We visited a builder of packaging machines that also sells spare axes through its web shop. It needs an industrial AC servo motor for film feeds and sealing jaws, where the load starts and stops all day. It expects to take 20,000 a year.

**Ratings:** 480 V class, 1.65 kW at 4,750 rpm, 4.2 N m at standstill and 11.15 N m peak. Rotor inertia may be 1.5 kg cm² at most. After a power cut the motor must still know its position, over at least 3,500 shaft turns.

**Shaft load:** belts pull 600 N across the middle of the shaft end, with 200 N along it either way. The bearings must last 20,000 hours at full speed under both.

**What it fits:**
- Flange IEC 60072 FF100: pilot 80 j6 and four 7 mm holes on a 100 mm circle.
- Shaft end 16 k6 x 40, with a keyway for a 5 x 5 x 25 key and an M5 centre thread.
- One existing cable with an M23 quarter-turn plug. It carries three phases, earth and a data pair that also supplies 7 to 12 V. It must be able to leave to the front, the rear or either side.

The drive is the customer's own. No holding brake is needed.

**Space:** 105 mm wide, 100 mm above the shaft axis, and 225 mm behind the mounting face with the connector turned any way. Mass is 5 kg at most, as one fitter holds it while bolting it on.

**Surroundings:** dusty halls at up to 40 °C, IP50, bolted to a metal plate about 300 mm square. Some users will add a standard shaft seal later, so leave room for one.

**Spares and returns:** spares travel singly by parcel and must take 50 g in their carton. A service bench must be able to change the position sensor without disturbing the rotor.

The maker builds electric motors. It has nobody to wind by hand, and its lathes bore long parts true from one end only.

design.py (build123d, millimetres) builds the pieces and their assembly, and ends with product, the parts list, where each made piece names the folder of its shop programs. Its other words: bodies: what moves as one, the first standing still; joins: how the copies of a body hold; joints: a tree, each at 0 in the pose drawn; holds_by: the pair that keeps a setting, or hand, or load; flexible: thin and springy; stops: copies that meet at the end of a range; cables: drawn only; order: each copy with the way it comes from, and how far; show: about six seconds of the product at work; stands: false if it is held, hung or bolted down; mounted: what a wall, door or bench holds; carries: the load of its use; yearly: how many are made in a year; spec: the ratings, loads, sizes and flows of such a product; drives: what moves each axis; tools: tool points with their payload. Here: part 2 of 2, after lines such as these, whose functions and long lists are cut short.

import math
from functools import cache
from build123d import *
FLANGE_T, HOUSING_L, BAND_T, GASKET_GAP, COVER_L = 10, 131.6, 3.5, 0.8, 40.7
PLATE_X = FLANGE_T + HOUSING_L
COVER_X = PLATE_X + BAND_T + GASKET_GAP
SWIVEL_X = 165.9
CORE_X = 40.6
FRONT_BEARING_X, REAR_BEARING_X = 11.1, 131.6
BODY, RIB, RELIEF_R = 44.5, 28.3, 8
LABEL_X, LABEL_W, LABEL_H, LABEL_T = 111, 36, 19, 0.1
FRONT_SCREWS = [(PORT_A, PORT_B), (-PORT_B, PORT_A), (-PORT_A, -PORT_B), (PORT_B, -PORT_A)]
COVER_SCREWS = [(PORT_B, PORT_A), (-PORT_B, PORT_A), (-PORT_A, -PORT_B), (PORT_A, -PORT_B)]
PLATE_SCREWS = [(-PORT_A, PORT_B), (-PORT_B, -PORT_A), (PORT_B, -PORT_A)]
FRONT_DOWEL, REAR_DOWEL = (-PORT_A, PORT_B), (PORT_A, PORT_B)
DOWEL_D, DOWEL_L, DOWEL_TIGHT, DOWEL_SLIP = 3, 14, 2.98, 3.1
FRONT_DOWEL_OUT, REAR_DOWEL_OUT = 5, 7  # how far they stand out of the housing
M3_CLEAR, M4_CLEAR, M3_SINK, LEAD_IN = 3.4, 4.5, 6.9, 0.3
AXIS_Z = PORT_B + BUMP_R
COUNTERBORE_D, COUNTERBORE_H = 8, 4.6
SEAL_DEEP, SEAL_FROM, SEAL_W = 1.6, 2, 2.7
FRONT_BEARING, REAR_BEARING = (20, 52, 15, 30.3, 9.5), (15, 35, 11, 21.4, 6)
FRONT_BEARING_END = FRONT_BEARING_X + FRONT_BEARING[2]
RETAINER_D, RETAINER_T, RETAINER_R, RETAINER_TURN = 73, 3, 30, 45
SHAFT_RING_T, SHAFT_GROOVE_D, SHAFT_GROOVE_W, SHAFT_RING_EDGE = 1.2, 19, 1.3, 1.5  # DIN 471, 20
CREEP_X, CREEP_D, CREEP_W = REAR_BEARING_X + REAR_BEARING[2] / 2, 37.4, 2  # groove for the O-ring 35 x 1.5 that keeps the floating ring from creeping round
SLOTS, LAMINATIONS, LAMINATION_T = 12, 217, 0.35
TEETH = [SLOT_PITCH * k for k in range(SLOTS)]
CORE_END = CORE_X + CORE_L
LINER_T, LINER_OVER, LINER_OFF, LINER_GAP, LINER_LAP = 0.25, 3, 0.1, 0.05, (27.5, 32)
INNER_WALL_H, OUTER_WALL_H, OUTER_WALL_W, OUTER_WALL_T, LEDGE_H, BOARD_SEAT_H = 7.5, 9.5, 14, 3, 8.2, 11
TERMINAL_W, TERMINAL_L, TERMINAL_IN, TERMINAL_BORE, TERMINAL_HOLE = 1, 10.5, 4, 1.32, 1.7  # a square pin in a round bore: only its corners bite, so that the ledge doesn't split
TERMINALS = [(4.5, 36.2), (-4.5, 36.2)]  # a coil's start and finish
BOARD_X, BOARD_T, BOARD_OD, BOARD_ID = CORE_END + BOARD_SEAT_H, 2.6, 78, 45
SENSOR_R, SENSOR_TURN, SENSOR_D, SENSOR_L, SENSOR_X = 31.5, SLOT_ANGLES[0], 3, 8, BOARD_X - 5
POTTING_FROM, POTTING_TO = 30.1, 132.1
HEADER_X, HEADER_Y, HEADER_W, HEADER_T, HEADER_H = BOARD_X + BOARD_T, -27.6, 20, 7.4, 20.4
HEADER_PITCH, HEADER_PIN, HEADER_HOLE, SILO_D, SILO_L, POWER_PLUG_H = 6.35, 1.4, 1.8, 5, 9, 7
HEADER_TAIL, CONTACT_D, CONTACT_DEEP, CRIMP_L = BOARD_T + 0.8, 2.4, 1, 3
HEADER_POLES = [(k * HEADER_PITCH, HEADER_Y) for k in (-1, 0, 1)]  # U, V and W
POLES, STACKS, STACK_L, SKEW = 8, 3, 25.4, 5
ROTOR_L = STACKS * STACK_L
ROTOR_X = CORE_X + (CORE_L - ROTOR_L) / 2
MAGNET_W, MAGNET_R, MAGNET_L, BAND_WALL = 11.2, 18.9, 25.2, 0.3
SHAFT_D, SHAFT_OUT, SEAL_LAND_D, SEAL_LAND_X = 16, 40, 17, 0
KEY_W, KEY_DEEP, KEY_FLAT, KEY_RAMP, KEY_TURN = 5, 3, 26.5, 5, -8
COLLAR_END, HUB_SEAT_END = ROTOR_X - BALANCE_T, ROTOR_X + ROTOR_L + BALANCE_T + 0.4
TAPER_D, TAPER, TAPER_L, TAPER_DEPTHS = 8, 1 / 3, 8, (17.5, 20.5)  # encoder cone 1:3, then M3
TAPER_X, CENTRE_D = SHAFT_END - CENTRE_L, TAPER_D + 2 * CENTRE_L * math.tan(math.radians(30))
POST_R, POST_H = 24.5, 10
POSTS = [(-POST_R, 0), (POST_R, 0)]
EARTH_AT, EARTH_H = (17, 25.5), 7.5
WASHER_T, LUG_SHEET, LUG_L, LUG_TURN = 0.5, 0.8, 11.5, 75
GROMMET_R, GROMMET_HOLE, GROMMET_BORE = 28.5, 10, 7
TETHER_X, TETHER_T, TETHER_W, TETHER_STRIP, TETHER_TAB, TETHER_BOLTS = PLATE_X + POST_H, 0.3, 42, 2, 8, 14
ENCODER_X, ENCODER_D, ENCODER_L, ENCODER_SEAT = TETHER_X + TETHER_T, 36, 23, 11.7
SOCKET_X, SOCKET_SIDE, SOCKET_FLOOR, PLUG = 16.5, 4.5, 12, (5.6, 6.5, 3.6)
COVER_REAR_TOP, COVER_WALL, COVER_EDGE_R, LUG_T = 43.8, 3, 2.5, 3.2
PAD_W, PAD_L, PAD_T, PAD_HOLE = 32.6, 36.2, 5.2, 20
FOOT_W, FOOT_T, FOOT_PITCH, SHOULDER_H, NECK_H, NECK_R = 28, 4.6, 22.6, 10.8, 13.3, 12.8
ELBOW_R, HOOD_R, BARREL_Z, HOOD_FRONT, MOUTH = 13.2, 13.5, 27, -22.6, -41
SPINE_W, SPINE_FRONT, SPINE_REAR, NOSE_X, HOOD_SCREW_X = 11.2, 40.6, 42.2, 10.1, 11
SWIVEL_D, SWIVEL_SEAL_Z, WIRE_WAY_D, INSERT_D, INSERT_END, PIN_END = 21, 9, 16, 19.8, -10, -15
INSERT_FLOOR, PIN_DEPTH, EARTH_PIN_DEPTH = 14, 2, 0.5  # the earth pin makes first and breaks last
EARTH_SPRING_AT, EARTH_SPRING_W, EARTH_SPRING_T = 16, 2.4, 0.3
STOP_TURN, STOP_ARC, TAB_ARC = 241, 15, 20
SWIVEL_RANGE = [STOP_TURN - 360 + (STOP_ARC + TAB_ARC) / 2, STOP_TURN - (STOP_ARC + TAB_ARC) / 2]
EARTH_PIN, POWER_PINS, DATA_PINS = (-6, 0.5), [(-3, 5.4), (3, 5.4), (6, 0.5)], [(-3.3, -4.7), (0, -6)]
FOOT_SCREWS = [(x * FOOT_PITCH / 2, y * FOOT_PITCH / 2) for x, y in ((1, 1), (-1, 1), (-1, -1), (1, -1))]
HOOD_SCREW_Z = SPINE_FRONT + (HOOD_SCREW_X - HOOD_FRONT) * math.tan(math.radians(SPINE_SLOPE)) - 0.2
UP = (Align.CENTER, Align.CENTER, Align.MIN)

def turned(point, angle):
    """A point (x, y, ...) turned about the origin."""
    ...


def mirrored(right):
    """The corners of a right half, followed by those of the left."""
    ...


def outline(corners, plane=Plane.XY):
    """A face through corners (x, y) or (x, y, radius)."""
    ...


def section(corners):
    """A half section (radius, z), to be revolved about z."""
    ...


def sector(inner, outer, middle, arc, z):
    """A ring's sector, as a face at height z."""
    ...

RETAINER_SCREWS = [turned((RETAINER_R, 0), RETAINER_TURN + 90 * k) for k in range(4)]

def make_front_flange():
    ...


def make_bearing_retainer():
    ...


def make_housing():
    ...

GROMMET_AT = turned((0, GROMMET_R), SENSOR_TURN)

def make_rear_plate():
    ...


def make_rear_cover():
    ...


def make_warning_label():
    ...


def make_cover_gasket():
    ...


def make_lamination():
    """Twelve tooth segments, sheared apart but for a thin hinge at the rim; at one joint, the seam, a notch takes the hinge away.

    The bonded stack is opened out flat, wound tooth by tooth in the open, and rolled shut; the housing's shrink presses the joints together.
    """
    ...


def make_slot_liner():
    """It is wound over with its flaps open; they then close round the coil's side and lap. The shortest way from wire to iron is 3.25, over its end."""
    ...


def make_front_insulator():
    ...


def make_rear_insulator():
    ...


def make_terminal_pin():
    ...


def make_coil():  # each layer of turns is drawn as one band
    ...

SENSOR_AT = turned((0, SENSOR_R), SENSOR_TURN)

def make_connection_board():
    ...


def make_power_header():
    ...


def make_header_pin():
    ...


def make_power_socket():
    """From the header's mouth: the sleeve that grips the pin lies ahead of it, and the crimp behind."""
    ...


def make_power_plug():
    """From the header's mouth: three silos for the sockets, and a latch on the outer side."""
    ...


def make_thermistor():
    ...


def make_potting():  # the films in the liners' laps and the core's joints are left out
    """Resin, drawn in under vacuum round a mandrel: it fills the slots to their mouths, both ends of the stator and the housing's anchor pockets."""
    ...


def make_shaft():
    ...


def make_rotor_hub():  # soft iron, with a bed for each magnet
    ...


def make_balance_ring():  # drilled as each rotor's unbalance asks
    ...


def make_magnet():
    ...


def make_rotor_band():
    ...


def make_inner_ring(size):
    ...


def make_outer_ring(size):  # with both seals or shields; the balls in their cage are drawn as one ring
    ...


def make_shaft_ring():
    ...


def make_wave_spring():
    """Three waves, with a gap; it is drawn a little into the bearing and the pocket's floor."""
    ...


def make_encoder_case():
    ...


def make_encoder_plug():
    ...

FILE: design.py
def make_encoder_shaft():
    mouth, cone = TAPER_X - ENCODER_X, TAPER_L - 1
    with BuildPart() as shaft:
        revolve(section([
            (1.6, mouth - cone), ((TAPER_D - TAPER * cone) / 2, mouth - cone), ((TAPER_D + TAPER) / 2, mouth + 1), ((TAPER_D + TAPER) / 2, 0), (5.05, 0),
            (5.05, ENCODER_L - 0.5), (3, ENCODER_L - 0.5), (3, ENCODER_SEAT), (1.6, ENCODER_SEAT)]), Axis.Z)
    return shaft.part


def tether_outline():
    """The spring plate's rim, with a lug for each post."""
    with BuildSketch() as sketch:
        RectangleRounded(TETHER_W, TETHER_W, 1.5 + TETHER_STRIP)
        SlotCenterToCenter(2 * POST_R, TETHER_TAB)
        fillet([v for v in sketch.vertices() if abs(abs(v.X) - TETHER_W / 2) < 0.01 and abs(v.Y) < TETHER_TAB], 1)
    return sketch.sketch


def tether_window():
    """The spring plate's opening, with a tab for each of the encoder's screws."""
    inside = TETHER_W / 2 - TETHER_STRIP
    with BuildSketch() as sketch:
        RectangleRounded(2 * inside, 2 * inside, 1.5)
        with Locations(*[(0, side * (TETHER_BOLTS + 5)) for side in (-1, 1)]):
            SlotCenterToCenter(10, TETHER_TAB, rotation=90, mode=Mode.SUBTRACT)
        fillet([v for v in sketch.vertices() if abs(abs(v.Y) - inside) < 0.01 and abs(v.X) < TETHER_TAB], 1)
    return sketch.sketch


TETHER_HOLES = [*POSTS, (0, -TETHER_BOLTS), (0, TETHER_BOLTS)]


def make_spring_plate():
    """A square gimbal: 260 N m a radian about the axis, but only 310 N a mm across it, so that runout spares the encoder's bearings."""
    with BuildPart() as plate:
        extrude(tether_outline(), TETHER_T)
        extrude(tether_window(), TETHER_T, mode=Mode.SUBTRACT)
        with Locations(*TETHER_HOLES):
            Hole(M3_CLEAR / 2, 1)
    return plate.part


def make_grommet():
    bore, neck, lip = GROMMET_BORE / 2, GROMMET_HOLE / 2, GROMMET_HOLE / 2 + 1.2
    with BuildPart() as grommet:
        revolve(section([
            (bore, -1.4, 0.6), (lip, -1.4, 0.8), (lip, 0), (neck, 0), (neck, BAND_T), (lip, BAND_T), (lip, BAND_T + 1.4, 0.8), (bore, BAND_T + 1.4, 0.6)]), Axis.Z)
    return grommet.part


def make_toothed_washer():
    with BuildPart() as washer:
        with BuildSketch():
            Circle(4)
            Circle(2.15, mode=Mode.SUBTRACT)
            with PolarLocations(4, 11):
                Rectangle(1.8, 0.6, mode=Mode.SUBTRACT)
        extrude(amount=WASHER_T)
    return washer.part


def make_earth_lug():
    with BuildPart() as lug:
        with BuildSketch():
            Circle(4)
            Rectangle(3, 8, align=(Align.CENTER, Align.MIN))
            Circle(2.15, mode=Mode.SUBTRACT)
        extrude(amount=LUG_SHEET)
        with BuildSketch(Plane.XZ.offset(-LUG_L)):
            with Locations((0, 1.6)):
                Circle(1.7)
                Circle(1, mode=Mode.SUBTRACT)
        extrude(amount=5)
    return lug.part


# ---------------------------------------------------------------- connector

def make_connector_foot():
    bore = SWIVEL_D / 2
    with BuildPart() as foot:
        revolve(section([
            (PAD_HOLE / 2 - 1, 0), (20, 0), (20, FOOT_T), (16.9, FOOT_T), (14.5, SHOULDER_H), (NECK_R, SHOULDER_H), (NECK_R, NECK_H), (bore + 0.4, NECK_H),
            (bore, NECK_H - 1), (bore, 3.6), (bore + 0.9, 3.6), (bore + 0.9, 2.2), (PAD_HOLE / 2 - 1, 2.2)]), Axis.Z)
        with BuildSketch():
            RectangleRounded(FOOT_W, FOOT_W, 2.7)
        extrude(amount=NECK_H, mode=Mode.INTERSECT)
        with Locations(*[(x, y, FOOT_T) for x, y in FOOT_SCREWS]):
            Cylinder(3.1, NECK_H, align=UP, mode=Mode.SUBTRACT)
            Hole(3.2 / 2, FOOT_T)
        extrude(sector(NECK_R - 1, 15, STOP_TURN, STOP_ARC, SHOULDER_H - 3), NECK_H - SHOULDER_H + 2.8)  # the swivel's stop
        with BuildSketch():  # groove for the O-ring
            Circle(13)
            Circle(11, mode=Mode.SUBTRACT)
        extrude(amount=1.15, mode=Mode.SUBTRACT)
    return foot.part


def hood_side():
    """All that lies on the hood's side of the slanted split."""
    ledge = BARREL_Z + 7.1
    with BuildPart() as side:
        with BuildSketch(Plane.XZ):
            with BuildLine():
                Polyline((16.4, 41), (16.4, 50), (-50, 50), (-50, NECK_H), (NECK_H - BARREL_Z, NECK_H), (ledge - BARREL_Z, ledge), (10.6, ledge))
                RadiusArc((10.6, ledge), (16.4, 41), -11)
            make_face()
        extrude(amount=20, both=True)
    return side.part


def wire_way():
    with BuildPart() as way:
        Cylinder(WIRE_WAY_D / 2, BARREL_Z, align=UP)
        with Locations((-2, 0, BARREL_Z)):
            Sphere(10.4)
            Cylinder(INSERT_D / 2, 30, rotation=(0, -90, 0), align=UP)
    return way.part


def make_connector_elbow():
    spigot, root, under = SWIVEL_D / 2 - 0.05, SWIVEL_D / 2 - 1.2, NECK_H + 0.2
    with BuildPart() as elbow:
        revolve(section([
            (0, 2.3), (spigot + 0.8, 2.3), (spigot + 0.8, 3.55), (spigot, 3.55), (spigot, SWIVEL_SEAL_Z - 1), (root, SWIVEL_SEAL_Z - 1), (root, SWIVEL_SEAL_Z + 1),
            (spigot, SWIVEL_SEAL_Z + 1), (spigot, NECK_H), (NECK_R - 0.4, NECK_H), (NECK_R - 0.4, under), (ELBOW_R, under), (ELBOW_R, SPINE_REAR), (0, SPINE_REAR)]), Axis.Z)
        with BuildSketch(Plane.XY.offset(under + 2)):  # the post for the hood's screw
            with Locations((NOSE_X, 0)):
                RectangleRounded(SPINE_W - 0.6, SPINE_W - 0.6, 4)
        extrude(amount=SPINE_REAR - under - 2)
        extrude(sector(NECK_R + 0.3, 15.6, 0, TAB_ARC, SHOULDER_H + 0.5), 5)  # the tab that meets the stop
        add(hood_side(), mode=Mode.SUBTRACT)
        add(wire_way(), mode=Mode.SUBTRACT)
        with Locations((HOOD_SCREW_X, 0, HOOD_SCREW_Z)):
            Hole(3 / 2, 15)
    return elbow.part


def make_connector_hood():  # the seal in its split is left out
    tail = NOSE_X + SPINE_W / 2
    with BuildPart() as hood:
        with Locations((HOOD_FRONT, 0, BARREL_Z)):
            Cylinder(HOOD_R, tail - HOOD_FRONT, rotation=(0, 90, 0), align=UP)
        chamfer(hood.edges().filter_by(GeomType.CIRCLE).sort_by(Axis.X)[0], 0.5)
        with BuildSketch(Plane.XZ):  # the spine
            Polygon((HOOD_FRONT, BARREL_Z), (tail + 1, BARREL_Z), (tail + 1, SPINE_REAR), (HOOD_FRONT, SPINE_FRONT), align=None)
        extrude(amount=SPINE_W / 2, both=True)
        extrude(outline(mirrored([(HOOD_R + 0.2, 2 * HOOD_FRONT), (HOOD_R + 0.2, 6, 15), (3.8, tail, 5)]), Plane.XY.rotated((0, 0, -90))), 50, mode=Mode.INTERSECT)
        fillet(hood.faces().sort_by(Axis.Z)[-1].edges().filter_by(lambda edge: edge.center().X > HOOD_FRONT + 1), 0.6)
        add(hood_side(), mode=Mode.INTERSECT)
        for angle, end in ((30, 5), (39, 5), (49, 5), (63, 2.2), (112, -9.5)):  # grip grooves, by their angle from the top
            for side in (-1, 1):
                y, z = turned((0, HOOD_R - 0.45), side * angle)
                with BuildSketch(Plane(origin=((HOOD_FRONT + 2 + end) / 2, y, BARREL_Z + z), x_dir=(1, 0, 0), z_dir=(0, y, z))):
                    SlotOverall(end - HOOD_FRONT - 2, 0.9)
                extrude(amount=1, mode=Mode.SUBTRACT)
        for side in (-1, 1):  # finger flats
            with BuildSketch(Plane(origin=(-10.9, side * (HOOD_R - 0.9), BARREL_Z - 0.6), x_dir=(1, 0, 0), z_dir=(0, side, 0))):
                RectangleRounded(6.8, 10.4, 1.6)
            extrude(amount=2, mode=Mode.SUBTRACT)
        add(wire_way(), mode=Mode.SUBTRACT)
        with Locations((HOOD_SCREW_X, 0, HOOD_SCREW_Z)):
            CounterSinkHole(3.2 / 2, 5.6 / 2, 12, 90)
            Cylinder(5.8 / 2, 2, align=UP, mode=Mode.SUBTRACT)
    return hood.part


def make_connector_barrel():
    """From the mouth: a plain guide, the interrupted thread M23 x 1 for a quarter-turn plug, a groove and a collar."""
    length, guide, crest = HOOD_FRONT - MOUTH, 10.9, 11.4
    ridges = [point for k in range(8) for point in ((guide, 5.6 + k), (crest, 5.9 + k), (crest, 6.2 + k), (guide, 6.5 + k))]
    with BuildPart() as barrel:
        revolve(section([
            (INSERT_D / 2, 0), (guide - 0.4, 0), (guide, 0.4), *ridges, (guide, 13.7), (11.3, 13.9), (11.3, 14.4), (10.6, 14.7), (10.6, 15.6), (11.3, 15.9),
            (11.3, length), (INSERT_D / 2, length)]), Axis.Z)
        with BuildPart(mode=Mode.SUBTRACT):  # lanes through the thread
            for middle, arc in ((0, 16), (50, 18), (130, 18), (180, 16), (230, 18), (310, 18)):
                extrude(sector(9, 14, middle, arc, 5), 8.6)
            for middle in (45, 135, 225, 315):  # and notches in the collar
                extrude(sector(9, 14, middle, 14, 15.7), length - 15.7)
            Cylinder(guide + 0.02, length, align=UP, mode=Mode.SUBTRACT)
    return barrel.part


def make_connector_insert():
    """Each crimp ends 5 deep in a chamber of its own: 7 of creepage to the shell, and 12 or more to any other contact."""
    with BuildPart() as insert:
        Cylinder(INSERT_D / 2, INSERT_END - MOUTH - 0.2, align=UP)
        Cylinder(8.6, INSERT_FLOOR, align=UP, mode=Mode.SUBTRACT)
        with PolarLocations(8.4, 3, 0, 270):  # keyways
            Box(1.8, 3.2, INSERT_FLOOR, align=UP, mode=Mode.SUBTRACT)
        for places, d in (([EARTH_PIN, *POWER_PINS], 3), (DATA_PINS + [(3.3, -4.7), (0, -1.5)], 2)):
            with Locations(*places):
                Hole(d / 2, INSERT_END - MOUTH)
        with Locations((*EARTH_PIN, EARTH_SPRING_AT - 0.2)):  # the earth spring's pocket
            Box(5, EARTH_SPRING_W + 0.2, 6, align=(Align.MAX, Align.CENTER, Align.MIN), mode=Mode.SUBTRACT)
    return insert.part


def make_pin(d, depth):
    """A crimp contact, from its tip, which stands this deep in the mouth."""
    length, seat = PIN_END - MOUTH - depth, INSERT_FLOOR + 0.2 - depth
    with BuildPart() as pin:
        revolve(section([(0, 0), (d / 2, 0, d * 0.45), (d / 2, seat), (d / 2 + 0.5, seat), (d / 2 + 0.5, length), (d / 2 + 0.15, length), (d / 2 + 0.15, length - 4), (0, length - 4)]), Axis.Z)
    return pin.part


def make_earth_spring():
    """A U of strip that bonds the earth pin to the shell; it is drawn a little into both."""
    shell, pin = -INSERT_D / 2 - 0.05, EARTH_PIN[0] - 1.5 + 0.15
    with BuildPart() as spring:
        for inside, mode in ((0, Mode.ADD), (EARTH_SPRING_T, Mode.SUBTRACT)):
            corners = [(shell + inside, 5.5), (shell + inside, inside, 1.1 - inside), (pin - inside, inside, 1.1 - inside), (pin - inside, 5.5)]
            extrude(outline(corners, Plane.XZ.offset(-EARTH_PIN[1])), EARTH_SPRING_W / 2, both=True, mode=mode)
    return spring.part


# ---------------------------------------------------------------- fasteners and seals

def make_cap_screw(d, length, head, socket):
    with BuildPart() as screw:
        revolve(section([(0, -length), (0.38 * d, -length), (d / 2, 0.12 * d - length), (d / 2, 0), (head / 2, 0), (head / 2, 0.9 * d), (0.45 * head, d), (0, d)]), Axis.Z)
        with BuildSketch(Plane.XY.offset(d)):
            RegularPolygon(socket / 2, 6, major_radius=False)
        extrude(amount=-0.55 * d, mode=Mode.SUBTRACT)
    return screw.part


def make_sunk_screw():
    with BuildPart() as screw:
        revolve(section([(0, -10), (1.2, -10), (1.5, -9.7), (1.5, -1.86), (3.36, 0), (0, 0)]), Axis.Z)
        with BuildSketch():
            RegularPolygon(1, 6, major_radius=False)
        extrude(amount=-1.3, mode=Mode.SUBTRACT)
    return screw.part


def make_torx_screw(d, length, head, height):
    """A cheese head of this height, or a countersunk one if the height is 0."""
    top = [(d / 2, 0), (head / 2, 0), (head / 2, height, 0.6), (0, height)] if height else [(d / 2, (d - head) / 2), (head / 2, 0), (0, 0)]
    with BuildPart() as screw:
        revolve(section([(0, -length), (0.38 * d, -length), (d / 2, 0.12 * d - length), *top]), Axis.Z)
        with BuildSketch(Plane.XY.offset(height)):
            Circle(0.47 * d)
            with PolarLocations(0.52 * d, 6):
                Circle(0.18 * d, mode=Mode.SUBTRACT)
        extrude(amount=-0.4 * d, mode=Mode.SUBTRACT)
    return screw.part


def make_dowel():
    with BuildPart() as dowel:
        Cylinder(DOWEL_D / 2, DOWEL_L, align=UP)
        chamfer(dowel.edges().filter_by(GeomType.CIRCLE), 0.3)
    return dowel.part


def make_o_ring(bore, cord):
    with BuildPart() as ring:
        Torus((bore + cord) / 2, cord / 2)
    return ring.part


# ---------------------------------------------------------------- places

def at(x, place=(0, 0), turn=0, forward=False):
    """A place at station x, turned about the shaft; forward points the piece's z at the shaft's end."""
    return Location(Plane(origin=(x, 0, AXIS_Z), x_dir=(0, 1, 0), z_dir=(1, 0, 0))) * Rot(0, 0, turn) * Pos(*place) * Rot(0, 180 * forward, 0)


def on_pad(x=0, y=0, z=0):
    return Location((SWIVEL_X + x, y, AXIS_Z + BODY + z))


def in_barrel(depth, place=(0, 0)):
    return at(SWIVEL_X + MOUTH + depth, (place[0], BODY + BARREL_Z + place[1]))


if __name__ == "__main__":
    lamination, liner, coil, magnet, hub = make_lamination(), make_slot_liner(), make_coil(), make_magnet(), make_rotor_hub()
    front_cap, rear_cap, balance_ring, plug = make_front_insulator(), make_rear_insulator(), make_balance_ring(), make_encoder_plug()
    body_screw, plate_screw, dowel, sunk = make_cap_screw(4, 16, 7, 3), make_sunk_screw(), make_dowel(), M3_SINK / 2 - 3.36
    tether_screw, foot_screw, terminal = make_torx_screw(3, 6, 5.5, 2.4), make_torx_screw(3, 10, 5, 2.6), make_terminal_pin()
    power_pin, data_pin, header_pin, socket = make_pin(2, PIN_DEPTH), make_pin(1, PIN_DEPTH), make_header_pin(), make_power_socket()
    skews = [KEY_TURN + SKEW * (k - 1) for k in range(STACKS)]
    assembly = Compound(children=[
        at(0) * make_front_flange(),  # Front flange-1
        at(FLANGE_T) * make_housing(),  # Housing-1
        at(PLATE_X) * make_rear_plate(),  # Rear plate-1
        at(PLATE_X + BAND_T) * make_cover_gasket(),  # Cover gasket-1
        at(COVER_X) * make_rear_cover(),  # Rear cover-1
        Location((LABEL_X, -BODY, AXIS_Z), (90, 0, 0)) * make_warning_label(),  # Warning label-1
        at(FLANGE_T + SEAL_FROM + SEAL_W / 2) * make_o_ring(75, 2),  # Flange O-ring-1
        at(PLATE_X - SEAL_FROM - SEAL_W / 2) * make_o_ring(77, 2),  # Body O-ring-1
        at(FLANGE_T - FRONT_DOWEL_OUT, FRONT_DOWEL) * dowel,  # Dowel-1
        at(PLATE_X + REAR_DOWEL_OUT - DOWEL_L, REAR_DOWEL) * dowel,  # Dowel-2
        *[at(COUNTERBORE_H, place, forward=True) * body_screw for place in FRONT_SCREWS],  # Body screw
        *[at(COVER_X + LUG_T, place) * body_screw for place in COVER_SCREWS],  # Body screw
        *[at(PLATE_X + BAND_T - sunk, place) * plate_screw for place in PLATE_SCREWS],  # Plate screw
        *[at(FRONT_BEARING_END + RETAINER_T - sunk, place) * plate_screw for place in RETAINER_SCREWS],  # Plate screw
        *[at(CORE_X + k * LAMINATION_T) * lamination for k in range(LAMINATIONS)],  # Stator lamination
        *[at(CORE_X - LINER_OVER, turn=tooth) * liner for tooth in TEETH],  # Slot liner
        *[at(CORE_END + LINER_OVER, turn=tooth, forward=True) * liner for tooth in TEETH],  # Slot liner
        *[at(CORE_X, turn=tooth, forward=True) * front_cap for tooth in TEETH],  # Front insulator
        *[at(CORE_END, turn=tooth) * rear_cap for tooth in TEETH],  # Rear insulator
        *[at(CORE_END + LEDGE_H - TERMINAL_IN, place, tooth) * terminal for tooth in TEETH for place in TERMINALS],  # Terminal pin
        *[at(CORE_X, turn=tooth) * coil for tooth in TEETH],  # Stator coil
        at(BOARD_X) * make_connection_board(),  # Connection board-1
        at(HEADER_X) * make_power_header(),  # Power header-1
        *[at(HEADER_X - HEADER_TAIL, pole) * header_pin for pole in HEADER_POLES],  # Header pin
        at(HEADER_X + HEADER_H) * make_power_plug(),  # Power plug-1
        *[at(HEADER_X + HEADER_H, pole) * socket for pole in HEADER_POLES],  # Power socket
        at(SENSOR_X, SENSOR_AT) * make_thermistor(),  # Thermistor-1
        at(CORE_X) * make_potting(),  # Potting-1
        at(0, turn=KEY_TURN) * make_shaft(),  # Shaft-1
        *[at(x) * balance_ring for x in (COLLAR_END, ROTOR_X + ROTOR_L)],  # Balance ring
        *[at(ROTOR_X + k * STACK_L, turn=skew) * hub for k, skew in enumerate(skews)],  # Rotor hub
        *[at(ROTOR_X + k * STACK_L + (STACK_L - MAGNET_L) / 2, turn=skew + 360 / POLES * pole) * magnet for k, skew in enumerate(skews) for pole in range(POLES)],  # Rotor magnet
        at(ROTOR_X) * make_rotor_band(),  # Rotor band-1
        at(FRONT_BEARING_X) * make_inner_ring(FRONT_BEARING),  # Front bearing inner-1
        at(FRONT_BEARING_X) * make_outer_ring(FRONT_BEARING),  # Front bearing outer-1
        at(REAR_BEARING_X) * make_inner_ring(REAR_BEARING),  # Rear bearing inner-1
        at(REAR_BEARING_X) * make_outer_ring(REAR_BEARING),  # Rear bearing outer-1
        at(FRONT_BEARING_END) * make_bearing_retainer(),  # Bearing retainer-1
        at(CREEP_X) * make_o_ring(35, 1.5),  # Bearing O-ring-1
        at(FRONT_BEARING_X - SHAFT_RING_T) * make_shaft_ring(),  # Shaft circlip-1
        at(REAR_BEARING_X + REAR_BEARING[2]) * make_wave_spring(),  # Wave spring-1
        at(ENCODER_X) * make_encoder_case(),  # Encoder case-1
        at(ENCODER_X) * make_encoder_shaft(),  # Encoder shaft-1
        at(ENCODER_X + ENCODER_SEAT) * make_cap_screw(3, 30, 5.5, 2.5),  # Encoder screw-1
        at(TETHER_X) * make_spring_plate(),  # Encoder spring plate-1
        *[at(TETHER_X, place, forward=True) * tether_screw for place in TETHER_HOLES[2:]],  # Spring plate screw
        *[at(ENCODER_X, place) * tether_screw for place in POSTS],  # Spring plate screw
        *[at(ENCODER_X + SOCKET_X, (side * SOCKET_SIDE, SOCKET_FLOOR)) * plug for side in (-1, 1)],  # Encoder plug
        at(PLATE_X, GROMMET_AT) * make_grommet(),  # Lead grommet-1
        at(PLATE_X + EARTH_H, EARTH_AT) * make_toothed_washer(),  # Toothed washer-1
        at(PLATE_X + EARTH_H + WASHER_T, EARTH_AT) * Rot(0, 0, LUG_TURN) * make_earth_lug(),  # Earth lug-1
        at(PLATE_X + EARTH_H + WASHER_T + LUG_SHEET, EARTH_AT) * make_torx_screw(4, 8, 7, 3.1),  # Earth screw-1
        on_pad() * make_connector_foot(),  # Connector foot-1
        on_pad(z=0.6) * make_o_ring(22, 1.5),  # Foot O-ring-1
        on_pad(z=SWIVEL_SEAL_Z) * make_o_ring(18.3, 1.5),  # Swivel O-ring-1
        on_pad() * make_connector_elbow(),  # Connector elbow-1
        on_pad() * make_connector_hood(),  # Connector hood-1
        in_barrel(0) * make_connector_barrel(),  # Connector barrel-1
        in_barrel(0.2) * make_connector_insert(),  # Connector insert-1
        in_barrel(EARTH_PIN_DEPTH, EARTH_PIN) * make_pin(2, EARTH_PIN_DEPTH),  # Earth pin-1
        in_barrel(EARTH_SPRING_AT) * make_earth_spring(),  # Earth spring-1
        *[in_barrel(PIN_DEPTH, place) * power_pin for place in POWER_PINS],  # Power pin
        *[in_barrel(PIN_DEPTH, place) * data_pin for place in DATA_PINS],  # Data pin
        on_pad(HOOD_SCREW_X, 0, HOOD_SCREW_Z) * make_torx_screw(3, 14, 5.6, 0),  # Hood screw-1
        *[on_pad(x, y, FOOT_T) * foot_screw for x, y in FOOT_SCREWS],  # Foot screw
    ])


def spot(x, y, up):
    """A point by its station, its side and its height over the shaft."""
    return [x, y, AXIS_Z + up]


def copies(name, count, first=1):
    return [f"{name}-{k}" for k in range(first, first + count)]


def put(names, way=None, travel=None, **more):
    step = {"put": [names] if isinstance(names, str) else names, **more}
    return {**step, "from": way, "travel": travel} if way else step


def bought(name, finish, **more):
    return {"bought": name, "finish": finish, **more}


def thread(male, d, pitch, start, end):
    return {"male": male, "d": d, "pitch": pitch, "from": start, "to": end}


def lead(d, colour, *points):
    return {"d": d, "finish": f"{colour} plastic", "through": [list(point) for point in points]}


FORE, AFT, TOP = [-1, 0, 0], [1, 0, 0], [0, 0, 1]

PIN_X, PIN_UP = SWIVEL_X + PIN_END - 2, BODY + BARREL_Z
LUG_WAY, LUG_X = turned((0, 1), LUG_TURN), PLATE_X + EARTH_H + WASHER_T + 1.6
PLUG_X, PLUG_TOP, POWER_PLUG_END = ENCODER_X + SOCKET_X, SOCKET_FLOOR + PLUG[1], HEADER_X + HEADER_H + POWER_PLUG_H


def to_pin(pin, rise):
    """A lead's way up through the swivel, at rise (along, across), and over to its pin."""
    along, across = rise
    return [("frame", spot(SWIVEL_X + along, across, BODY - 4), TOP), ("connector", spot(SWIVEL_X + along, across, PIN_UP + pin[1] - 9), TOP),
            ("connector", spot(SWIVEL_X + INSERT_END, pin[0], PIN_UP + pin[1]), FORE), ("connector", spot(PIN_X, pin[0], PIN_UP + pin[1]), FORE)]


def round_encoder(x, r, *angles):
    """A lead's way round the encoder's case, through these angles from the top."""
    way = math.copysign(1, angles[-1] - angles[0])
    return [("frame", spot(x, *turned((0, r), angle)), [0, *turned((-way, 0), angle)]) for angle in angles]


def slack_loop(out, back, r, start, end):
    """Down the encoder's side at station out, a U-turn, and up again at station back."""
    turn = end + math.degrees(abs(back - out) / 2 / r)
    return [*round_encoder(out, r, start, (start + end) / 2, end), ("frame", spot((out + back) / 2, *turned((0, r), turn)), AFT if back > out else FORE),
            *round_encoder(back, r, end, 55)]


def phase_lead(colour, pole, x, pin, rise):
    """From the power plug, half round the encoder at station x, and up to its pin."""
    plug = [("frame", spot(POWER_PLUG_END + run, *pole), AFT) for run in (1 - POWER_PLUG_H, 0)]
    return lead(1.8, colour, *plug, *round_encoder(x, 28, -140, -100, -60), *to_pin(pin, rise))


def data_lead(colour, side, pin, rise):
    """From the encoder's plug, through a loop, and up to its pin."""
    return lead(1, colour, ("frame", spot(PLUG_X, -SOCKET_SIDE + side, PLUG_TOP), TOP), *slack_loop(PLUG_X + 2, PLUG_X - 7, 27 + 0.7 * side, 32, 95), *to_pin(pin, rise))


def sensor_lead(colour, side):
    """From the thermistor, through the grommet, to the encoder's other plug."""
    way = [(SENSOR_X + SENSOR_L, SENSOR_AT), (POTTING_TO + 0.5, SENSOR_AT), (PLATE_X, GROMMET_AT), (PLATE_X + BAND_T + 4, GROMMET_AT)]
    return lead(0.7, colour, *[("frame", spot(x, y + 0.4 * side, up), AFT) for x, (y, up) in way],
                ("frame", spot(PLUG_X - 6, SOCKET_SIDE + side, PLUG_TOP + 6), AFT), ("frame", spot(PLUG_X, SOCKET_SIDE + side, PLUG_TOP), [0, 0, -1]))


LAMINATION_COPIES, MAGNETS, COILS = copies("Stator lamination", LAMINATIONS), copies("Rotor magnet", STACKS * POLES), copies("Stator coil", SLOTS)
LINERS, TERMINAL_PINS = copies("Slot liner", 2 * SLOTS), copies("Terminal pin", 2 * SLOTS)
FRONT_CAPS, REAR_CAPS = copies("Front insulator", SLOTS), copies("Rear insulator", SLOTS)
PINS = ["Earth pin-1", "Earth spring-1", *copies("Power pin", len(POWER_PINS)), *copies("Data pin", len(DATA_PINS))]
HEADER_PINS, POWER_SOCKETS = copies("Header pin", len(HEADER_POLES)), copies("Power socket", len(HEADER_POLES))
HEADER = "keyed three-pole board header, pitch 6.35, 600 V 19 A, to 180 C"
POWER_PLUG = "keyed three-pole plug with latch and crimp sockets, pitch 6.35, 600 V 19 A"
# The bearings have low-friction closures: at full speed, rubbing lips would overheat their grease and the encoder.
FRONT_BALL_BEARING = "deep groove ball bearing 6304-2RSL C3, 20 x 52 x 15, low-friction seals, greased for life with polyurea-ester motor grease"
REAR_BALL_BEARING = "deep groove ball bearing 6202-2Z C3, 15 x 35 x 11, steel shields, greased for life with polyurea-ester motor grease"
ENCODER = "absolute multi-turn encoder, 18 bit x 4096 turns, two-wire digital interface, 7 to 12 V 0.15 A, to 115 C, cone 1:3"
# The receptacle is sold as one kit; its head has a name of its own because it goes on after the pins are loaded
RECEPTACLE = "M23 swivel receptacle 630 V 20 A, foot with elbow"
RECEPTACLE_HEAD = "M23 receptacle head 630 V 20 A, hood with barrel, insert, earth spring and crimp pins"

product = {
    "name": "AC servo motor 1.65 kW, 100 mm bolt circle",
    "yearly": 20000,
    "pieces": {
        "Front flange": {"folder": "front_flange", "material": "aluminium A380", "finish": "black paint"},
        "Housing": {"folder": "housing", "material": "aluminium 6063-T6", "finish": "black paint"},
        "Rear plate": {"folder": "rear_plate", "material": "aluminium A380", "finish": "black paint"},
        "Rear cover": {"folder": "rear_cover", "material": "aluminium A380", "finish": "black paint"},
        "Cover gasket": {"folder": "cover_gasket", "material": "rubber FKM", "finish": "black rubber"},
        "Bearing retainer": {"folder": "bearing_retainer", "material": "structural steel S355", "finish": "zinc steel"},
        "Stator lamination": {"folder": "stator_lamination", "material": "electrical steel M270-35A", "finish": "steel"},
        "Slot liner": {"folder": "slot_liner", "material": "PPSU", "finish": "white plastic", "flexible": True},
        "Front insulator": {"folder": "front_insulator", "material": "PPS-GF40", "finish": "#e6dcc0 plastic"},
        "Rear insulator": {"folder": "rear_insulator", "material": "PPS-GF40", "finish": "#e6dcc0 plastic"},
        "Connection board": {"folder": "connection_board", "material": "FR4", "finish": "green plastic"},
        "Shaft": {"folder": "shaft", "material": "steel C45", "finish": "steel"},
        "Rotor hub": {"folder": "rotor_hub", "material": "sintered steel", "finish": "steel"},  # soft magnetic iron with 0.45% phosphorus
        "Balance ring": {"folder": "balance_ring", "material": "sintered bronze", "finish": "bronze"},
        "Encoder spring plate": {"folder": "encoder_spring_plate", "material": "stainless spring steel 301", "finish": "stainless steel"},
        "Stator coil": bought("enamelled copper wire 0.8, grade 2, 200 C, inverter duty: 48 turns wound on the tooth", "copper", material="copper", grams=41.5),
        "Terminal pin": bought("square bobbin terminal pin 1 x 1 x 10.5, pointed, tinned hard copper", "tin", material="copper"),
        "Power header": bought(HEADER, "black plastic", material="PPS-GF40"),
        "Header pin": bought(HEADER, "tin", material="brass"),
        "Power plug": bought(POWER_PLUG, "white plastic", material="PA6"),
        "Power socket": bought(POWER_PLUG, "tin", material="phosphor bronze"),
        "Potting": bought("mineral-filled epoxy casting resin, class F, for potting under vacuum", "clear", material="resin", grams=145),
        "Thermistor": bought("thermistor PT1000 in an insulating sleeve 3 x 6, to 200 C", "blue plastic", grams=0.3),
        "Rotor magnet": bought("NdFeB magnet N42SH, loaf 11.2 x 3.2 x 25.2, nickel plated", "nickel", material="steel", grams=6.2),
        "Rotor band": bought("aramid roving, wetted with epoxy and wound", "#d2ae3c plastic", material="fabric", grams=4),
        "Front bearing inner": bought(FRONT_BALL_BEARING, "steel", grams=43),
        "Front bearing outer": bought(FRONT_BALL_BEARING, "steel", grams=102),
        "Rear bearing inner": bought(REAR_BALL_BEARING, "steel", grams=15),
        "Rear bearing outer": bought(REAR_BALL_BEARING, "steel", grams=30),
        "Shaft circlip": bought("circlip DIN 471 20 x 1.2", "blackened steel", material="spring steel", flexible=True),
        "Wave spring": bought("wave spring for a 35 bore, free height 3.2, 90 N at 2", "steel", material="spring steel", flexible=True),
        "Encoder case": bought(ENCODER, "aluminium", grams=55, threads=[thread(False, 3, 0.5, [0, y, 0], [0, y, 7.5]) for y in (-TETHER_BOLTS, TETHER_BOLTS)]),
        "Encoder shaft": bought(ENCODER, "stainless steel", grams=14),
        "Encoder plug": bought("keyed two-pole crimp plug, pitch 2", "white plastic", material="PA6", grams=0.2),
        "Warning label": bought("self-adhesive polyester label 36 x 19", "#d8d4d8 plastic", material="PET"),
        "Lead grommet": bought("grommet 7 x 10 for a 3.5 wall", "black rubber", material="silicone"),
        "Earth lug": bought("ring terminal M4, 1 mm2, tinned", "tin", material="copper"),
        "Toothed washer": bought("toothed washer DIN 6798 A 4.3", "zinc steel", material="spring steel"),
        "Earth screw": bought("Torx cheese head screw ISO 14580 M4 x 8", "zinc steel", material="steel", threads=[thread(True, 4, 0.7, [0, 0, 0], [0, 0, -8])]),
        "Spring plate screw": bought("Torx cheese head screw ISO 14580 M3 x 6, thread precoated to lock", "zinc steel", material="steel", threads=[thread(True, 3, 0.5, [0, 0, 0], [0, 0, -6])]),
        "Foot screw": bought("Torx screw M3 x 10, head 5, thread precoated to lock and seal", "black paint", material="steel", threads=[thread(True, 3, 0.5, [0, 0, 0], [0, 0, -10])]),
        "Hood screw": bought("Torx countersunk screw ISO 14581 M3 x 14", "black paint", material="steel", threads=[thread(True, 3, 0.5, [0, 0, -1.3], [0, 0, -14])]),
        "Body screw": bought("ISO4762 M4x16", "blackened steel"),  # 8.8, with the thread precoated to lock (DIN 267-27)
        "Plate screw": bought("ISO10642 M3x10", "zinc steel"),  # precoated to lock, and under the head to seal, as its hole in the rear plate passes the O-ring
        "Encoder screw": bought("ISO4762 M3x30", "blackened steel"),  # 8.8, with the thread precoated to lock (DIN 267-27)
        "Dowel": bought("ISO2338 3x14", "steel"),
        "Body O-ring": bought("ORING 77x2", "black rubber", material="rubber FKM"),
        "Flange O-ring": bought("ORING 75x2", "black rubber", material="rubber FKM"),
        "Bearing O-ring": bought("ORING 35x1.5", "black rubber", material="rubber FKM"),
        "Foot O-ring": bought("ORING 22x1.5", "green rubber", material="rubber FKM"),
        "Swivel O-ring": bought(RECEPTACLE, "green rubber", material="rubber FKM"),
        "Connector foot": bought(RECEPTACLE, "black paint", material="zinc"),
        "Connector elbow": bought(RECEPTACLE, "black paint", material="zinc", threads=[thread(False, 3, 0.5, [HOOD_SCREW_X, 0, BARREL_Z + 7], [HOOD_SCREW_X, 0, HOOD_SCREW_Z - 15])]),
        "Connector hood": bought(RECEPTACLE_HEAD, "black paint", material="zinc"),
        "Connector barrel": bought(RECEPTACLE_HEAD, "nickel", material="zinc"),
        "Connector insert": bought(RECEPTACLE_HEAD, "#8e2018 plastic", material="PA6"),
        "Earth pin": bought(RECEPTACLE_HEAD, "gold", material="brass"),
        "Earth spring": bought(RECEPTACLE_HEAD, "tin", material="phosphor bronze", flexible=True),
        "Power pin": bought(RECEPTACLE_HEAD, "gold", material="brass"),
        "Data pin": bought(RECEPTACLE_HEAD, "gold", material="brass"),
    },
    "bodies": {
        "frame": ["Housing-1"],
        "rotor": ["Shaft-1", *copies("Rotor hub", STACKS), *MAGNETS, "Rotor band-1", *copies("Balance ring", 2), "Front bearing inner-1", "Rear bearing inner-1",
                  "Shaft circlip-1", "Encoder shaft-1", "Encoder screw-1"],
        "connector": ["Connector elbow-1", "Swivel O-ring-1", "Connector hood-1", "Connector barrel-1", "Connector insert-1", "Hood screw-1", *PINS],
    },
    "joins": [
        *[[a, b, "glue"] for a, b in zip(LAMINATION_COPIES, LAMINATION_COPIES[1:])],  # bonding varnish
        *[[name, "Housing-1", "press"] for name in LAMINATION_COPIES],  # the housing is shrunk on
        *[[name, LAMINATION_COPIES[0], "press"] for name in FRONT_CAPS],
        *[[name, LAMINATION_COPIES[-1], "press"] for name in REAR_CAPS],
        *[[name, REAR_CAPS[k // 2], "press"] for k, name in enumerate(TERMINAL_PINS)],
        *[[name, COILS[k // 2], "weld"] for k, name in enumerate(TERMINAL_PINS)],  # resistance fused
        *[[name, "Connection board-1", "solder"] for name in [*TERMINAL_PINS, *HEADER_PINS]],
        *[[name, "Potting-1", "glue"] for name in [
            "Housing-1", LAMINATION_COPIES[0], LAMINATION_COPIES[-1], "Connection board-1", "Power header-1", "Thermistor-1", *COILS, *LINERS, *FRONT_CAPS, *REAR_CAPS]],
        ["Power plug-1", "Power header-1", "snap"],
        ["Front bearing outer-1", "Front flange-1", "press"],
        *[[name, "Shaft-1", "press"] for name in [*copies("Rotor hub", STACKS), *copies("Balance ring", 2), "Front bearing inner-1", "Rear bearing inner-1"]],
        *[[name, f"Rotor hub-{k // POLES + 1}", "glue"] for k, name in enumerate(MAGNETS)],
        *[["Rotor band-1", name, "glue"] for name in MAGNETS],
        *[[name, "Housing-1", "press"] for name in copies("Dowel", 2)],
        ["Warning label-1", "Housing-1", "glue"],
        *[[name, "Encoder case-1", "press"] for name in copies("Encoder plug", 2)],  # they slide in and latch
    ],
    "joints": [
        {"name": "shaft", "type": "hinge", "on": "frame", "moves": "rotor", "at": spot(0, 0, 0), "axis": AFT},
        {"name": "swivel", "type": "hinge", "on": "frame", "moves": "connector", "at": spot(SWIVEL_X, 0, BODY + NECK_H), "axis": TOP, "range": SWIVEL_RANGE,
         "holds_by": ["Swivel O-ring-1", "Connector foot-1"]},
    ],
    "stops": [{"joint": "swivel", "at": end, "between": ["Connector elbow-1", "Connector foot-1"]} for end in SWIVEL_RANGE],
    # 192 turns a phase (winding and skew 0.83) in 0.7 mWb a pole, hot, give 58 V at 1,000 rpm and 0.95 N m an ampere: 4.4 A at stall, about 14 A at peak.
    "drives": [{"joint": "shaft", "by": ["Stator coil-1", "Rotor magnet-1"], "rated": 4.2, "peak": 11.15, "speed": 4750 * 6, "brake": False}],
    # The shaft is rated for 600 N across at its middle and 200 N along, either way, for 20,000 hours at full speed.
    "tools": [{"on": "Shaft-1", "at": spot(-SHAFT_OUT / 2, 0, 0), "payload_kg": 60}],
    # The drive stands in a cabinet of its own, with the fuses, the current limit and the stop circuit (safe torque-off); one cable joins it to the M23 receptacle.
    # Power: three phases from the drive's inverter, 480 V class, 4.4 A rms and 14 A peak: 2 mm pins, 0.75 mm2 PTFE leads (brown, black, grey),
    #   the power plug, header J1 of the connection board, four coils in series, star point on the board.
    # Earth: the leading 2 mm pin, green and yellow lead, ring terminal on a bare boss of the rear plate. The earth spring bonds the pin to barrel and hood,
    #   and the hood's screw takes in the elbow; the foot stands on the cover's bare pad, and the cover on bare lands. No bond crosses the swivel.
    # Feedback: 7 to 12 V, 0.15 A from the drive, with the data on the same pair: 1 mm pins, blue and white leads, the encoder's data socket.
    # Thermistor: red and yellow leads to the encoder's sensor socket; its reading goes out with the position, and the drive trips at 140 C. There is no brake and no fan.
    # The receptacle's six leads are long enough to plug in, and to screw to earth, while the cover is held 60 back and 30 down, well clear of the encoder.
    "cables": [
        phase_lead("brown", HEADER_POLES[0], POWER_PLUG_END + 12.4, POWER_PINS[0], (4.5, -0.5)),
        phase_lead("black", HEADER_POLES[1], POWER_PLUG_END + 10.2, POWER_PINS[1], (2.5, 2.5)),
        phase_lead("grey", HEADER_POLES[2], POWER_PLUG_END + 8, POWER_PINS[2], (0, 5)),
        lead(1.8, "#7fae22", *[("frame", spot(LUG_X, *[a + run * w for a, w in zip(EARTH_AT, LUG_WAY)]), [0, *LUG_WAY]) for run in (LUG_L - 2, LUG_L)],
             *slack_loop(SWIVEL_X - 10, SWIVEL_X + 2, 31, 20, 85), *to_pin(EARTH_PIN, (1, -5))),
        data_lead("blue", 1, DATA_PINS[0], (-4, -3.3)), data_lead("white", -1, DATA_PINS[1], (-4, 0)),
        sensor_lead("red", 1), sensor_lead("yellow", -1),
    ],
    "order": [
        {"group": "board", "steps": [put("Connection board-1"), put(["Power header-1", *HEADER_PINS], AFT, 10)]},
        {"group": "stator", "steps": [  # the stack is baked to bond it, lies open while it is insulated and wound, and is rolled shut before the board goes on
            put(LAMINATION_COPIES[0]), *[put(name, AFT, 5) for name in LAMINATION_COPIES[1:]],
            put(FRONT_CAPS, FORE, 10), put(REAR_CAPS, AFT, 10), put(TERMINAL_PINS, AFT, 10), put(LINERS[:SLOTS], AFT, 95), put(LINERS[SLOTS:], AFT, 95),
            put(COILS, in_place="wound"), put("@board", AFT, 10), put("Thermistor-1", AFT, 12)]},
        put("Housing-1"), put("@stator", AFT, 120),  # into the housing at 160 C; a fixture holds the header under the shaft
        put("Potting-1", in_place="poured"), put("Dowel-1", FORE, 15), put("Dowel-2", AFT, 15),
        {"group": "rotor", "steps": [  # the press's nest holds each hub by its magnet beds, at its skew
            put("Shaft-1"), put("Balance ring-1", AFT, 120), *[put(name, AFT, 115) for name in copies("Rotor hub", STACKS)], put("Balance ring-2", AFT, 40),
            *[put(name, [0, *turned((1, 0), KEY_TURN + SKEW * (k // POLES - 1) + 360 / POLES * k)], 10) for k, name in enumerate(MAGNETS)],
            put("Rotor band-1", in_place="wound"), put(["Rear bearing inner-1", "Rear bearing outer-1"], AFT, 25)]},
        {"group": "drive end", "steps": [
            put("Front flange-1"), put(["Front bearing inner-1", "Front bearing outer-1"], AFT, 25), put("Bearing retainer-1", AFT, 10), put(copies("Plate screw", 4, 4), AFT, 15),
            put("Flange O-ring-1", AFT, 20), put("@rotor", AFT, 75), put("Shaft circlip-1", FORE, 55)]},
        put("@drive end", FORE, 149), put(copies("Body screw", 4), FORE, 25),
        {"group": "rear end", "steps": [
            put("Rear plate-1"), put("Body O-ring-1", FORE, 15), put("Lead grommet-1", AFT, 15), put("Wave spring-1", FORE, 20), put("Bearing O-ring-1", FORE, 15)]},
        put("@rear end", AFT, 25), put(copies("Plate screw", 3), AFT, 20),
        {"group": "encoder", "steps": [put(["Encoder case-1", "Encoder shaft-1"]), put("Encoder spring plate-1", FORE, 20), put(copies("Spring plate screw", 2), FORE, 20)]},
        put("@encoder", AFT, 20), put("Encoder screw-1", AFT, 45), put(copies("Spring plate screw", 2, 3), AFT, 35), put("Cover gasket-1", AFT, 35),
        {"group": "wired cover", "steps": [  # the head comes with its leads crimped in; they drop through the elbow, and then get their plugs and the earth lug
            put("Rear cover-1"), put("Foot O-ring-1", TOP, 5), put(["Connector foot-1", "Swivel O-ring-1", "Connector elbow-1"], TOP, 10), put(copies("Foot screw", 4), TOP, 50),
            put(["Connector hood-1", "Connector barrel-1", "Connector insert-1", *PINS], TOP, 30), put("Hood screw-1", TOP, 20)]},
        put("Toothed washer-1", AFT, 10), put("Earth lug-1", AFT, 10), put("Earth screw-1", AFT, 15), put(["Power plug-1", *POWER_SOCKETS], AFT, 15), put(copies("Encoder plug", 2), TOP, 12),
        put("@wired cover", AFT, 40), put(copies("Body screw", 4, 5), AFT, 55), put("Warning label-1", [0, -1, 0], 10),
    ],
    "show": [
        {"move": {"swivel": -90}, "seconds": 1}, {"move": {"shaft": 90}, "seconds": 0.6}, {"move": {"shaft": -90}, "seconds": 0.8},
        {"move": {"shaft": 1080}, "seconds": 2.6, "steady": True}, {"move": {"swivel": 0}, "seconds": 1}],
    "carries": [{"on": ["Shaft-1"], "newtons": 600}],
    "stands": False,
    "mounted": ["Front flange-1"],
    "spec": {
        "size": [227, 93, 133], "grams": 4450, "volts": 480, "watts": 1650, "ip": 50,
        "mates": [["Front flange-1", "PCD 100"]],
        "loads": [{"joint": "shaft", "newton_metres": 11.15}, {"on": "Shaft-1", "newtons": 600, "way": [0, 0, -1], "at": spot(-SHAFT_OUT / 2, 0, 0)},
                  {"on": "Shaft-1", "newtons": 200, "way": AFT, "at": spot(-SHAFT_OUT, 0, 0)}]},
}
